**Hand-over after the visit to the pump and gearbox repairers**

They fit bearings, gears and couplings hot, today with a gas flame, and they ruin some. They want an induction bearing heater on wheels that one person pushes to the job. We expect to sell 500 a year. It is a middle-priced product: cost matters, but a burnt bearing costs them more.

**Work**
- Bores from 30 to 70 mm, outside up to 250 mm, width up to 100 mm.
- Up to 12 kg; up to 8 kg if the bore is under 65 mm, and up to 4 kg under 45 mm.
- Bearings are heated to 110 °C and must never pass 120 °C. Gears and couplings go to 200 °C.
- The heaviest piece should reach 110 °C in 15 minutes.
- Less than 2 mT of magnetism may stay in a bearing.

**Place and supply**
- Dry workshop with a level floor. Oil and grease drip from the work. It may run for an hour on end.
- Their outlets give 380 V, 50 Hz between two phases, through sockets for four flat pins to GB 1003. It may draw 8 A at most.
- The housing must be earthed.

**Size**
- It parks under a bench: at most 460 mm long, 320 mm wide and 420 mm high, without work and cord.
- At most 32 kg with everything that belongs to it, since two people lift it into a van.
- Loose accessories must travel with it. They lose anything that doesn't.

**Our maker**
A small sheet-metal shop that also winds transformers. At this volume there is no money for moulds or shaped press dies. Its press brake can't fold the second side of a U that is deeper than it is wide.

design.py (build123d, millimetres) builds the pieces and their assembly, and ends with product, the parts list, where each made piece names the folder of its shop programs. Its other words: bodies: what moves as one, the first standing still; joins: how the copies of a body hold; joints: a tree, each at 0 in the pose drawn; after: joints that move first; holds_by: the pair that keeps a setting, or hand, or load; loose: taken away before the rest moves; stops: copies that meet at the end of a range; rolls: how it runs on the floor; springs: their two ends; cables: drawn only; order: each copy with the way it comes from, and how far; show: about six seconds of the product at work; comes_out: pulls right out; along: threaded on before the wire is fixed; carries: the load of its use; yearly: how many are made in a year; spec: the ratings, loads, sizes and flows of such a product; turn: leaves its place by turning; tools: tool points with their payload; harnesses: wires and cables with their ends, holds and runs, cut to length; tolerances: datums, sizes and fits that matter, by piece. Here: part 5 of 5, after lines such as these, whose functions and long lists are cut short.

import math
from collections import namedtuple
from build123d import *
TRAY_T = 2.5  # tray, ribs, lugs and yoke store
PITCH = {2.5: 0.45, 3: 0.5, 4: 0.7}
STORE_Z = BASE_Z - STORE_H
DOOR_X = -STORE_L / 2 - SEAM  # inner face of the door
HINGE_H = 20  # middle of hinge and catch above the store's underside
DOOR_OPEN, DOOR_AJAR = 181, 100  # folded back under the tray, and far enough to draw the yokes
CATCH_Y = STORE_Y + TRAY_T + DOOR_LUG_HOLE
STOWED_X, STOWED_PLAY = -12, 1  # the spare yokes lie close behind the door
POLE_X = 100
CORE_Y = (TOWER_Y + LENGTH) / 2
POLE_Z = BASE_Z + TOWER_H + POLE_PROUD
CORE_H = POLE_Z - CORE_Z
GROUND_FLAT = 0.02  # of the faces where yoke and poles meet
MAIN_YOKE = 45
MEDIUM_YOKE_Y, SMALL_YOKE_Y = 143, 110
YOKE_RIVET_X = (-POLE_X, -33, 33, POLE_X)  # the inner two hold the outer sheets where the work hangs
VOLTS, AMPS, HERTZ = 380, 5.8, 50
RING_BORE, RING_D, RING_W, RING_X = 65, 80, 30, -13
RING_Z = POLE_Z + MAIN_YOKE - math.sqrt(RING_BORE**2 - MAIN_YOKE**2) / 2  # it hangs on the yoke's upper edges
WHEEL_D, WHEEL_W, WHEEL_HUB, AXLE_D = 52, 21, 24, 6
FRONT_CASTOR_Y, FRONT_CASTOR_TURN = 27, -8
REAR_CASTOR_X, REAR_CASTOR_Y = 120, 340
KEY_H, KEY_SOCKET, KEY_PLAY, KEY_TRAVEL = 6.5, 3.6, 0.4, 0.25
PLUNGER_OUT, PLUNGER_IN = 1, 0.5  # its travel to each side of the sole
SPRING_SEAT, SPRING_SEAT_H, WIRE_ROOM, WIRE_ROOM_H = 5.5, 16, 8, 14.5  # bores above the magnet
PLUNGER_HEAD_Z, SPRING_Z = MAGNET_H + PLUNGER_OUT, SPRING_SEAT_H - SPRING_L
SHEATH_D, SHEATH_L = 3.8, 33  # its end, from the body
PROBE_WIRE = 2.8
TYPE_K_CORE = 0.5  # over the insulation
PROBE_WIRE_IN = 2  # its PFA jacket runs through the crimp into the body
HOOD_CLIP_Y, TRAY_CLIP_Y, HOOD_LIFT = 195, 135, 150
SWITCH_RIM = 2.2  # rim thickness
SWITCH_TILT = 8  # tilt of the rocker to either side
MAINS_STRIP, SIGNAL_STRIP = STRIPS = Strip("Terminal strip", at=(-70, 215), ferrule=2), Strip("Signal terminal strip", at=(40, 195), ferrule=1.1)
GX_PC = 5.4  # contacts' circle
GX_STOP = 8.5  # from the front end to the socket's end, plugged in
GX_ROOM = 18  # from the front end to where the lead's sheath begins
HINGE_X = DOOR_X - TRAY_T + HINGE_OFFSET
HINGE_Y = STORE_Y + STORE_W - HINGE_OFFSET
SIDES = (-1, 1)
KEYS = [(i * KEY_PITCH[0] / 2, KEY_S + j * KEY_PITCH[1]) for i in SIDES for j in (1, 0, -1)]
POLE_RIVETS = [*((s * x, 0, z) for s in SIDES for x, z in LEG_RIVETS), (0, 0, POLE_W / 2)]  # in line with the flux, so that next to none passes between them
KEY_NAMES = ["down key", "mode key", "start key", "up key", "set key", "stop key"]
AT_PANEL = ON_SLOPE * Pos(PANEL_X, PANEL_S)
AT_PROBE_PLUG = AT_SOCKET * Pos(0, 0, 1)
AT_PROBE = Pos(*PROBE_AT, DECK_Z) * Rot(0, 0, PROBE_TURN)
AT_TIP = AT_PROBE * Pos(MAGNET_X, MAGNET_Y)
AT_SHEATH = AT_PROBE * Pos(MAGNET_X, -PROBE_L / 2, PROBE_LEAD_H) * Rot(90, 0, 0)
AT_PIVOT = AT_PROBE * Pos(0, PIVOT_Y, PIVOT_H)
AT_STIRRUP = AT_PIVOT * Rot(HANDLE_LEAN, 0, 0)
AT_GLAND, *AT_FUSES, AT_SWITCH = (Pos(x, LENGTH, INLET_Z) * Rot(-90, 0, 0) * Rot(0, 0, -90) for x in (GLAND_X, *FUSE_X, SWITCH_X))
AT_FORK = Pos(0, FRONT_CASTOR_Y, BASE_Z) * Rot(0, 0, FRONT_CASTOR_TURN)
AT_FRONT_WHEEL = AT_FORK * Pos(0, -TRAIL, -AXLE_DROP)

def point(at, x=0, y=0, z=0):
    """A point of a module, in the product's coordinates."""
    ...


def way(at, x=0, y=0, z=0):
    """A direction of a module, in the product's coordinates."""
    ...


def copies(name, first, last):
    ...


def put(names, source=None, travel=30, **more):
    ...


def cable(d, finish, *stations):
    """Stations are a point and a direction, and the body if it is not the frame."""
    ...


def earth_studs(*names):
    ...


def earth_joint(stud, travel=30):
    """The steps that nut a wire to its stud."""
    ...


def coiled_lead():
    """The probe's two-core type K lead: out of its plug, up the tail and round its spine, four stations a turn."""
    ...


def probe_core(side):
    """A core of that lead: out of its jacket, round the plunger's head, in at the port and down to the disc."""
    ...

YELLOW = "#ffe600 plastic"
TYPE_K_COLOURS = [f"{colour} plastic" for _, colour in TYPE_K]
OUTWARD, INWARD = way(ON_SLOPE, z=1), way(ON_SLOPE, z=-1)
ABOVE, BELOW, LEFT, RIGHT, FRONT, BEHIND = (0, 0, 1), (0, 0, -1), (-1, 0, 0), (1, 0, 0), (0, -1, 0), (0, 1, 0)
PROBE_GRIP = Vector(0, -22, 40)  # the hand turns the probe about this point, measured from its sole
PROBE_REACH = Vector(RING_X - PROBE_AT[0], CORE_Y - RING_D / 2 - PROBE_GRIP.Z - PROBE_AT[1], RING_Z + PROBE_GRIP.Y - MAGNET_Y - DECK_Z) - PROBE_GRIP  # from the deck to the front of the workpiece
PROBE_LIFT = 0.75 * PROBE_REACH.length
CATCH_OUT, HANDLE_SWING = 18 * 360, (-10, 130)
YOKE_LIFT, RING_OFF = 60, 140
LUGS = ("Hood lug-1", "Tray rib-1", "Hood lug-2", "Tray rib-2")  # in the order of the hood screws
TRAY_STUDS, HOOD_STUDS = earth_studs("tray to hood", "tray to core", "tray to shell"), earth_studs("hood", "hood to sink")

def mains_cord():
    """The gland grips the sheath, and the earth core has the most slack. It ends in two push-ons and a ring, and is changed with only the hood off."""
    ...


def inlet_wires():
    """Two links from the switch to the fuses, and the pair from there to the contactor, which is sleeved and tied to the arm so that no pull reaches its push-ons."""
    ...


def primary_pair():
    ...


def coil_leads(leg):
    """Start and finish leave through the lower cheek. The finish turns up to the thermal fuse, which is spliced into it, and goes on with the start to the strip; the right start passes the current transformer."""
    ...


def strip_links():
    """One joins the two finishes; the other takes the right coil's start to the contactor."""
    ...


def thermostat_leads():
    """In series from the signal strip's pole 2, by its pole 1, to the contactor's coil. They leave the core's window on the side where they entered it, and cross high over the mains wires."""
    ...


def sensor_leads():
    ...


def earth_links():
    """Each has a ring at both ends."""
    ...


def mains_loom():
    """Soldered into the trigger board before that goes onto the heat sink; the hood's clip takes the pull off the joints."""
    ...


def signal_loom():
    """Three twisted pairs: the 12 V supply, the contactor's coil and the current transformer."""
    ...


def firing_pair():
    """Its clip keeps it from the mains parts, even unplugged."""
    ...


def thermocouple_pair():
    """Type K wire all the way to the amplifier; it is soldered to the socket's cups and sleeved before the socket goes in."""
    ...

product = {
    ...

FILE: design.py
    "joints": [
        {"name": "yoke lift", "type": "slide", "on": "frame", "moves": "yoke", "at": [0, CORE_Y, POLE_Z], "axis": ABOVE, "range": [0, YOKE_LIFT], "loose": True},
        {"name": "workpiece", "type": "slide", "on": "yoke", "moves": "workpiece", "at": [RING_X, CORE_Y, RING_Z], "axis": RIGHT, "range": [0, RING_OFF], "loose": True, "after": {"yoke lift": YOKE_LIFT}},
        {"name": "probe", "type": "turn-slide", "on": "frame", "moves": "probe", "at": list(AT_PROBE.position + PROBE_GRIP), "axis": list(PROBE_REACH.normalized()), "about": RIGHT,
         "range": {"slide": [0, PROBE_REACH.length], "turn": [0, 90]}, "loose": True},
        {"name": "probe handle", "type": "hinge", "on": "probe", "moves": "probe handle", "at": point(AT_PIVOT), "axis": way(AT_PIVOT, x=-1), "range": HANDLE_SWING, "holds_by": ["Probe rivet-1", "Probe stirrup-1"]},
        {"name": "probe tip", "type": "slide", "on": "probe", "moves": "probe tip", "at": point(AT_TIP), "axis": BELOW, "range": [-PLUNGER_IN, PLUNGER_OUT], "after": {"probe.slide": PROBE_LIFT}},
        {"name": "door screw", "type": "screw", "on": "frame", "moves": "door screw", "at": [DOOR_X, CATCH_Y, STORE_Z + HINGE_H], "axis": LEFT, "pitch": PITCH[4], "range": [0, CATCH_OUT], "comes_out": True},
        {"name": "door", "type": "hinge", "on": "frame", "moves": "door", "at": [HINGE_X, HINGE_Y, STORE_Z + HINGE_H], "axis": BELOW, "range": [0, DOOR_OPEN], "after": {"door screw": CATCH_OUT}, "holds_by": ["Door screw-1", "Store door-1"]},
        *[{"name": name, "type": "slide", "on": "frame", "moves": name, "at": [STOWED_X, y, STORE_Z + TRAY_T], "axis": LEFT, "range": [0, 360], "loose": True, "after": {"door screw": CATCH_OUT, "door": DOOR_AJAR}}
          for name, y in (("medium yoke", MEDIUM_YOKE_Y), ("small yoke", SMALL_YOKE_Y))],
        {"name": "swivel", "type": "hinge", "on": "frame", "moves": "fork", "at": point(AT_FORK), "axis": ABOVE},
        {"name": "front wheel", "type": "hinge", "on": "fork", "moves": "front wheel", "at": point(AT_FRONT_WHEEL), "axis": way(AT_FORK, x=1)},
        *[{"name": name, "type": "hinge", "on": "frame", "moves": name, "at": [s * REAR_CASTOR_X, REAR_CASTOR_Y, WHEEL_D / 2], "axis": RIGHT} for s, name in zip(SIDES, ("left wheel", "right wheel"))],
        {"name": "mains switch", "type": "hinge", "on": "frame", "moves": "rocker", "at": point(AT_SWITCH, z=SWITCH_RIM / 2), "axis": way(AT_SWITCH, y=1), "range": [0, 2 * SWITCH_TILT]},
        *[{"name": name, "type": "slide", "on": "frame", "moves": name, "at": point(AT_PANEL, *p), "axis": INWARD, "range": [0, KEY_TRAVEL]} for name, p in zip(KEY_NAMES, KEYS)],
    ],
    "stops": [{"joint": "door", "at": DOOR_OPEN, "between": ["Store door-1", "Door stop-1"]},
              *[{"joint": "probe handle", "at": end, "between": ["Probe stirrup-1", "Probe body-1"]} for end in HANDLE_SWING],
              {"joint": "probe tip", "at": PLUNGER_OUT, "between": ["Probe plunger-1", "Probe magnet-1"]}, {"joint": "probe tip", "at": -PLUNGER_IN, "between": ["Probe plunger-1", "Probe body-1"]}],
    "springs": [{"copy": "Probe spring-1", "from": ["probe tip", point(AT_TIP, z=SPRING_Z)], "to": ["probe", point(AT_TIP, z=SPRING_SEAT_H)]}],
    "rolls": {"along": BEHIND, "wheels": [["left wheel", "Fixed castor wheel-1"], ["right wheel", "Fixed castor wheel-2"], ["front wheel", "Swivel castor wheel-1"]]},
    "tools": [{"on": "Main yoke-1", "at": [0, CORE_Y, POLE_Z + MAIN_YOKE], "payload_kg": 15}],
    "carries": [{"on": ["Main yoke-1"], "newtons": 150}],
    # Supplies, and in brackets their harnesses
    #   380 V 50 Hz, 5.8 A, from two phases: plug, gland, two-pole switch (mains cord), a 10 A fuse in each phase (fuse links), rear terminals 1 and 2 of the contactor (contactor feed)
    #   12 V AC, 0.4 A: control transformer on the same terminals (transformer feed), to the control board (signal loom), which makes 12 V DC, 0.15 A, and 5 V DC, 0.1 A
    # Loads and inputs
    #   coils, 2.2 kVA in series: contact 2, triac on the trigger board, strip pole 1 (mains loom), left coil, poles 2 and 3 (coil link), right coil, pole 4, contact 1 (phase link)
    #     both are wound alike and their finishes are linked, so the flux rises in one leg and falls in the other
    #   contactor: breaks both phases on STOP, at the end of a heat and on any fault, even if the triac has failed shut
    #     its coil: 12 V from the control board, signal strip, both coil thermostats (their leads), terminals 5, and back to the board's transistor (signal loom)
    #   thermal fuses: one spliced into each finish lead, behind the thermostats
    #   current transformer: round the right coil's start, by the signal strip to the control board (signal loom), which holds 5.8 A when a thin yoke saturates or the yoke is off
    #   mains varistor: on the trigger board, between the contactor's front terminals (mains loom)
    #   triac: fired through the trigger board's optocoupler from the control board, 9 mA (firing pair)
    #   thermocouple: coiled lead, plug and socket, to the control board's amplifier (thermocouple pair)
    #   start, stop and setting keys, display and buzzer: on the control board
    #   earth, one wire under each nut: cord to the arm of the tower shell, shell to tray, tray to core, tray to hood (mains loom), hood to heat sink
    "harnesses": [mains_cord(), *inlet_wires(), primary_pair(), *coil_leads(-1), *coil_leads(1), *strip_links(), thermostat_leads(), sensor_leads(),
                  *earth_links(), mains_loom(), signal_loom(), firing_pair(), thermocouple_pair()],
    # The probe's retractile type K lead, heat-set as a coil that stretches with the probe; the plug's clamp and the crimped bush take its pull
    "cables": [
        *[cable(TYPE_K_CORE, colour, (point(AT_PROBE_PLUG, s * GX_PC / 2, 0, GX_STOP + 2.6), OUTWARD), (point(AT_PROBE_PLUG, s * PROBE_WIRE / 4, 0, GX_ROOM - 1), OUTWARD)) for s, colour in zip(SIDES, TYPE_K_COLOURS)],
        cable(PROBE_WIRE, YELLOW, *coiled_lead(), ((18, 106, 170), (0.4, 1, 0.55)), ((27.5, 132, 184), (0.15, 1, 0.4)),
              *[(point(AT_SHEATH, z=z), way(AT_PROBE, y=1), "probe") for z in (SHEATH_L, -PROBE_WIRE_IN)]),
        *[cable(TYPE_K_CORE, colour, *probe_core(s)) for s, colour in zip(SIDES, TYPE_K_COLOURS)],
    ],
    "order": [
        put("Base tray-1"),
        put(copies("Castor nut", 1, 8), ABOVE),
        put(copies("Tower nut", 1, 4) + copies("Tray nut", 1, 4) + copies("Strip nut", 1, 4) + copies("Contactor nut", 1, 2), BELOW),
        put(copies("Tower nut", 5, 6), FRONT),
        put([*LUGS, *TRAY_STUDS, *copies("Clip stud", 1, 2)], ABOVE),
        {"group": "store", "steps": [put("Store channel-1"), put("Store guide-1", ABOVE, 40), put("Store end-1", RIGHT), put("Door lug-1", LEFT)]},
        put("@store", BELOW), put("Door stop-1", BELOW),  # the base is coated after this step, and then lies on trestles until it has its castors
        put(copies("Rivet nut", 1, 2) + ["Rivet nut-5"], LEFT), put(copies("Rivet nut", 3, 4), RIGHT),
        *[{"group": f"clamp {k}", "steps": [put(f"Core clamp-{k}"), put(copies("Clamp nut", 2 * k - 1, 2 * k), ABOVE)]} for k in (1, 2)],
        *[{"group": f"coil {k}", "steps": [
            put(f"Bobbin tube-{k}"), put(f"Bobbin cheek-{2 * k - 1}", BELOW), put(f"Bobbin cheek-{2 * k}", ABOVE),
            put(f"Primary coil-{k}", in_place="wound"), put(f"Coil wrap-{k}", in_place="wound"), put(f"Thermostat-{k}", side), put(f"Thermal fuse-{k}", FRONT),
            put([f"Cut-out band-{k}", f"Lead band-{k}"], in_place="wound")]} for k, side in ((1, RIGHT), (2, LEFT))],
        {"group": "core", "steps": [
            put("U-core-1"), put(copies("Pole rivet", 1, len(POLE_RIVETS)), FRONT, 70), put("Core earth tab-1", FRONT), put(earth_studs("core"), FRONT),
            put("Clamp liner-1", FRONT), put("Clamp liner-2", BEHIND), put("@clamp 1", FRONT), put("@clamp 2", BEHIND),
            put(copies("Bolt sleeve", 1, 2), BEHIND, 60), put(copies("Insulating washer", 1, 2), BEHIND), put(copies("Core washer", 1, 2), BEHIND), put(copies("Core bolt", 1, 2), BEHIND, 80),
            put(copies("Insulating washer", 3, 4), FRONT), put(copies("Core washer", 3, 4), FRONT), put(copies("Core lock washer", 1, 2), FRONT), put(copies("Core nut", 1, 2), FRONT),
            put("@coil 1", ABOVE, 210), put("@coil 2", ABOVE, 210), put(copies("Bobbin wedge", 1, 4), ABOVE, 100), put(copies("Pole collar", 1, 2), ABOVE), put(copies("Core pad", 1, 2), BELOW)]},
        put("@core", ABOVE), put(copies("Clamp washer", 1, 4), BELOW), put(copies("Large lock washer", 9, 12), BELOW), put(copies("Clamp bolt", 1, 4), BELOW),
        put(["Swivel castor plate-1", "Swivel castor fork-1", "Swivel castor wheel-1"], BELOW),
        *[put(copies(name, k, k + 1), path=[[0, 0, -12], [s * 20, 0, 0], [0, 0, -60]]) for name in ("Large lock washer", "Castor bolt") for k, s in zip((1, 3), SIDES)],
        put(copies("Fixed castor bracket", 1, 2), BELOW), put(copies("Large lock washer", 5, 8), BELOW, 70), put(copies("Castor bolt", 5, 8), BELOW, 70),
        *[step for k, outside, inside in ((1, LEFT, RIGHT), (2, RIGHT, LEFT))
          for step in (put([f"Fixed castor wheel-{k}", f"Axle bush-{k}"], BELOW, 60), put(f"Axle bolt-{k}", outside, 50), put(f"Axle nut-{k}", inside))],
        *[put([f"{strip.name} {part}-1" for part in ("housing", "tubes", "screws")], ABOVE) for strip in STRIPS],
        put(["Control transformer-1", "Current transformer-1"], ABOVE, 70),
        put(copies("Current transformer washer", 1, 2), ABOVE, 70), put(copies("Spring washer", 18, 21) + copies("Strip spring washer", 1, 4), ABOVE, 70),
        put(copies("Strip screw", 1, 2) + copies("Signal strip screw", 1, 2) + copies("Transformer screw", 1, 2) + copies("Current transformer screw", 1, 2), ABOVE, 70),
        put("Contactor-1", ABOVE, 70), put(copies("Contactor washer", 1, 2), ABOVE, 70), put(copies("Small lock washer", 26, 27), ABOVE, 70), put(copies("Contactor screw", 1, 2), ABOVE, 70),
        *earth_joint("core"), *earth_joint("tray to core"),
        {"group": "tower shell", "steps": [
            put("Tower front-1"), put(earth_studs("shell"), FRONT), put("Saddle-1", BEHIND), put("Inner wall-1", BEHIND, 100), put("Left pole cover-1", LEFT, 100), put("Right pole cover-1", RIGHT, 100),
            {"group": "back plate", "steps": [put("Earth arm-1"), put(earth_studs("cord"), FRONT), put("Tower back-1", BEHIND)]},
            put("@back plate", BEHIND), put(copies("Strap bow", 1, 2) + copies("Strap bracket", 1, 2), ABOVE),
            put("Seam insulator-1", ABOVE, 150), put("Seam seal-1", in_place="poured"),  # these and the straps after the shell is coated
            *[step for k, outside, inside in ((1, LEFT, RIGHT), (2, RIGHT, LEFT)) for step in (
                {"group": f"strap {k}", "steps": [put(f"Yoke strap-{k}"), put(f"Strap sleeve-{k}", outside)]}, put(f"@strap {k}", ABOVE, 250),
                put(f"Strap screw-{k}", outside, 40), put(f"Small lock washer-{27 + k}", inside), put(f"Strap nut-{k}", inside))],
            put(["Cable gland body-1", "Cable gland seal-1", "Cable gland dome nut-1"], BEHIND), put("Cable gland locknut-1", path=[[0, -12, 0], [-20, 0, 0], [0, 0, -110]]),
            *[step for k in (1, 2) for step in (put(f"Fuse holder-{k}", BEHIND, 50), put(f"Fuse holder nut-{k}", path=[[0, -48, 0], [12, 0, 0], [0, 0, -110]]))],
            put(copies("Fuse", 1, 2), BEHIND, 40), put(copies("Fuse cap", 1, 2), BEHIND),
            put(["Mains switch housing-1", "Mains switch rocker-1"], BEHIND), *earth_joint("cord")]},
        put("@tower shell", ABOVE, 270), put(copies("Small lock washer", 9, 12), ABOVE), put(copies("Tower screw", 1, 4), ABOVE),
        put(copies("Small lock washer", 13, 14), BEHIND), put(copies("Tower screw", 5, 6), BEHIND), *earth_joint("shell"), *earth_joint("tray to shell"),
        put(copies("Pole seal", 1, 2) + copies("Collar seal", 1, 2), in_place="poured"),
        {"group": "power stage", "steps": [
            put("Heat sink-1"), *[put(name, INWARD) for name in ("Triac-1", "Triac washer-1", "Spring washer-17", "Triac screw-1")],  # the triac lies on thermal grease
            *[put(names, INWARD) for names in ("Small lock washer-24", "Small lock washer-25", "Earth screw-1")],
            put(copies("Trigger standoff", 1, 4), INWARD), put("Trigger board-1", INWARD), put(copies("Spring washer", 1, 4), INWARD), put(copies("Board screw", 1, 4), INWARD)]},
        {"group": "controller", "steps": [
            put("Control board-1"), *[put([f"Tactile switch body-{k}", f"Tactile switch button-{k}"], OUTWARD) for k in range(1, 7)], put(copies("Key cap", 1, 6), OUTWARD)]},
        {"group": "panel", "steps": [put("Panel plate-1"), put("Display window-1", OUTWARD), put("Panel film-1", OUTWARD)]},
        {"group": "hood", "steps": [
            put("Hood top-1"), put("Hood side-1", LEFT), put("Hood side-2", RIGHT), put([*HOOD_STUDS, *copies("Clip stud", 3, 5)], BELOW, 100),
            put("@power stage", OUTWARD, 50), put(copies("Spring washer", 13, 16), INWARD, 100), put(copies("Sink screw", 1, 4), INWARD, 100),
            put("@panel", OUTWARD), put(copies("Panel washer", 1, 4), OUTWARD), put(copies("Spring washer", 9, 12), OUTWARD), put(copies("Panel screw", 1, 4), OUTWARD),
            put(copies("Panel standoff", 1, 4), INWARD, 100), put("@controller", INWARD, 100), put(copies("Spring washer", 5, 8), INWARD, 100), put(copies("Board screw", 5, 8), INWARD, 100),
            put(["Probe socket shell-1", "Probe socket insert-1", "Probe socket pins-1"], INWARD, 100), put("Probe socket nut-1", OUTWARD),
            *earth_joint("hood", 100), *earth_joint("hood to sink", 100),
            *[put(names, BELOW, 100) for names in (["Mains wire clip-2", "Signal wire clip-2"], copies("Clip washer", 3, 4), copies("Small lock washer", 21, 22), copies("Clip nut", 3, 4))],
            *[put(name, INWARD, 100) for name in ("Firing wire clip-1", "Clip washer-5", "Small lock washer-23", "Clip nut-5")]]},
        # The hood stands on its left side beside the tray while its looms are connected
        *earth_joint("tray to hood"),
        *[put(names, ABOVE) for names in (["Mains wire clip-1", "Signal wire clip-1"], copies("Clip washer", 1, 2), copies("Small lock washer", 19, 20), copies("Clip nut", 1, 2))],
        put("@hood", ABOVE, HOOD_LIFT), put(copies("Small lock washer", 15, 16), LEFT), put(copies("Hood screw", 1, 2), LEFT),
        put(copies("Small lock washer", 17, 18), RIGHT), put(copies("Hood screw", 3, 4), RIGHT),
        put("Hood seal-1", in_place="poured"),
        put("Warning label-1", ABOVE, 150), put("Data label-1", RIGHT),
        put(["Mains plug-1", "Mains plug pins-1"], FRONT, 60),
        {"group": "probe", "steps": [
            {"group": "handle", "steps": [put("Probe stirrup-1"), put("Handle stud-1", way(AT_STIRRUP, z=-1)), put("Probe handle-1", way(AT_STIRRUP, z=1))]},
            {"group": "tip", "steps": [put("Probe plunger-1"), put("Thermocouple tip-1", BELOW)]},
            {"group": "lead", "steps": [put("Lead sheath-1"), put("Lead bush-1", way(AT_PROBE, y=1))]},
            put("Probe body-1"), put("@handle", ABOVE), put("Probe rivet-1", way(AT_PROBE, x=1)), put("@lead", way(AT_PROBE, y=-1)),
            put("Probe spring-1", BELOW), put("@tip", BELOW), put("Probe magnet-1", BELOW), put("Probe set screw-1", way(AT_PROBE, y=-1)), put("Probe set screw-2", way(AT_PROBE, x=1))]},
        put("@probe", ABOVE, 150),
        put(["Probe plug body-1", "Probe plug ring-1", "Probe plug insert-1", "Probe plug contacts-1"], OUTWARD),
        # Rivets of yokes and core are set between drilling and grinding, and stand here after both
        *[{"group": name.lower(), "steps": [put(f"{name}-1"), put(copies(f"{name} rivet", 1, len(YOKE_RIVET_X)), FRONT, 40)]} for name in ("Medium yoke", "Small yoke")],
        put("@medium yoke", LEFT, 280), put("@small yoke", LEFT, 280),
        {"group": "door", "steps": [put("Store door-1"), put(["Hinge fixed leaf-1", "Hinge moving leaf-1"], LEFT), put(copies("Hinge rivet", 3, 4), LEFT)]},
        put("@door", LEFT), put(copies("Hinge rivet", 1, 2), BEHIND), put("Door screw-1", LEFT),
        {"group": "yoke", "steps": [put("Main yoke-1"), put(copies("Yoke rivet", 1, len(YOKE_RIVET_X)), FRONT, 60), put("Sample ring-1", RIGHT, RING_OFF)]},
        put("@yoke", ABOVE, YOKE_LIFT),
    ],
    "tolerances": {
        "U-core": {"general": "ISO 2768-mK", "datums": [[0, 0, 0]], "features": [{"at": [s * POLE_X, 0, CORE_H], "place": GROUND_FLAT, "ra": 0.8} for s in SIDES]},
        **{name: {"general": "ISO 2768-mK", "datums": [[0, 0, 0]], "features": [{"at": [POLE_X, 0, 0], "place": GROUND_FLAT, "ra": 0.8}]} for name in ("Main yoke", "Medium yoke", "Small yoke")},
    },
    "show": [
        {"move": {"roll": 60, "swivel": -FRONT_CASTOR_TURN}, "seconds": 0.6},
        {"move": {"door screw": CATCH_OUT}, "seconds": 0.3},
        {"move": {"door": DOOR_AJAR}, "seconds": 0.5},
        {"move": {"medium yoke": 110, "small yoke": 70}, "seconds": 0.5},
        {"move": {"yoke lift": YOKE_LIFT}, "seconds": 0.5},
        {"move": {"workpiece": RING_OFF, "probe handle": 70}, "seconds": 0.6},
        {"move": {"workpiece": 0, "probe handle": 0}, "seconds": 0.6},
        {"move": {"yoke lift": 0}, "seconds": 0.5},
        {"move": {"probe.slide": PROBE_LIFT, "probe.turn": 90, "probe tip": PLUNGER_OUT}, "seconds": 0.5},
        {"move": {"probe.slide": PROBE_REACH.length, "probe tip": 0, "mains switch": 2 * SWITCH_TILT}, "seconds": 0.3},
        {"move": {"up key": KEY_TRAVEL}, "light": True, "seconds": 0.2},
        {"move": {"up key": 0, "start key": KEY_TRAVEL}, "light": True, "seconds": 0.2},
        {"move": {"start key": 0}, "light": True, "seconds": 0.7},
    ],
    "spec": {
        "grams": 30000,
        "size": [410, 290, 385],  # over castor, gland and workpiece
        "volts": VOLTS,
        "watts": VOLTS * AMPS,  # volt-amperes; the true power is less
        "ip": 20,
        "mates": [["Main yoke-1", "workpiece bore from 65"], ["Medium yoke-1", "workpiece bore from 45"], ["Small yoke-1", "workpiece bore from 30"],
                  ["Probe socket shell-1", "M12x1"], ["Mains plug pins-1", "GB 1003 socket"]],
        "loads": [{"on": "Main yoke-1", "newtons": 150, "way": BELOW, "at": [0, CORE_Y, POLE_Z + MAIN_YOKE]}],
    },
}
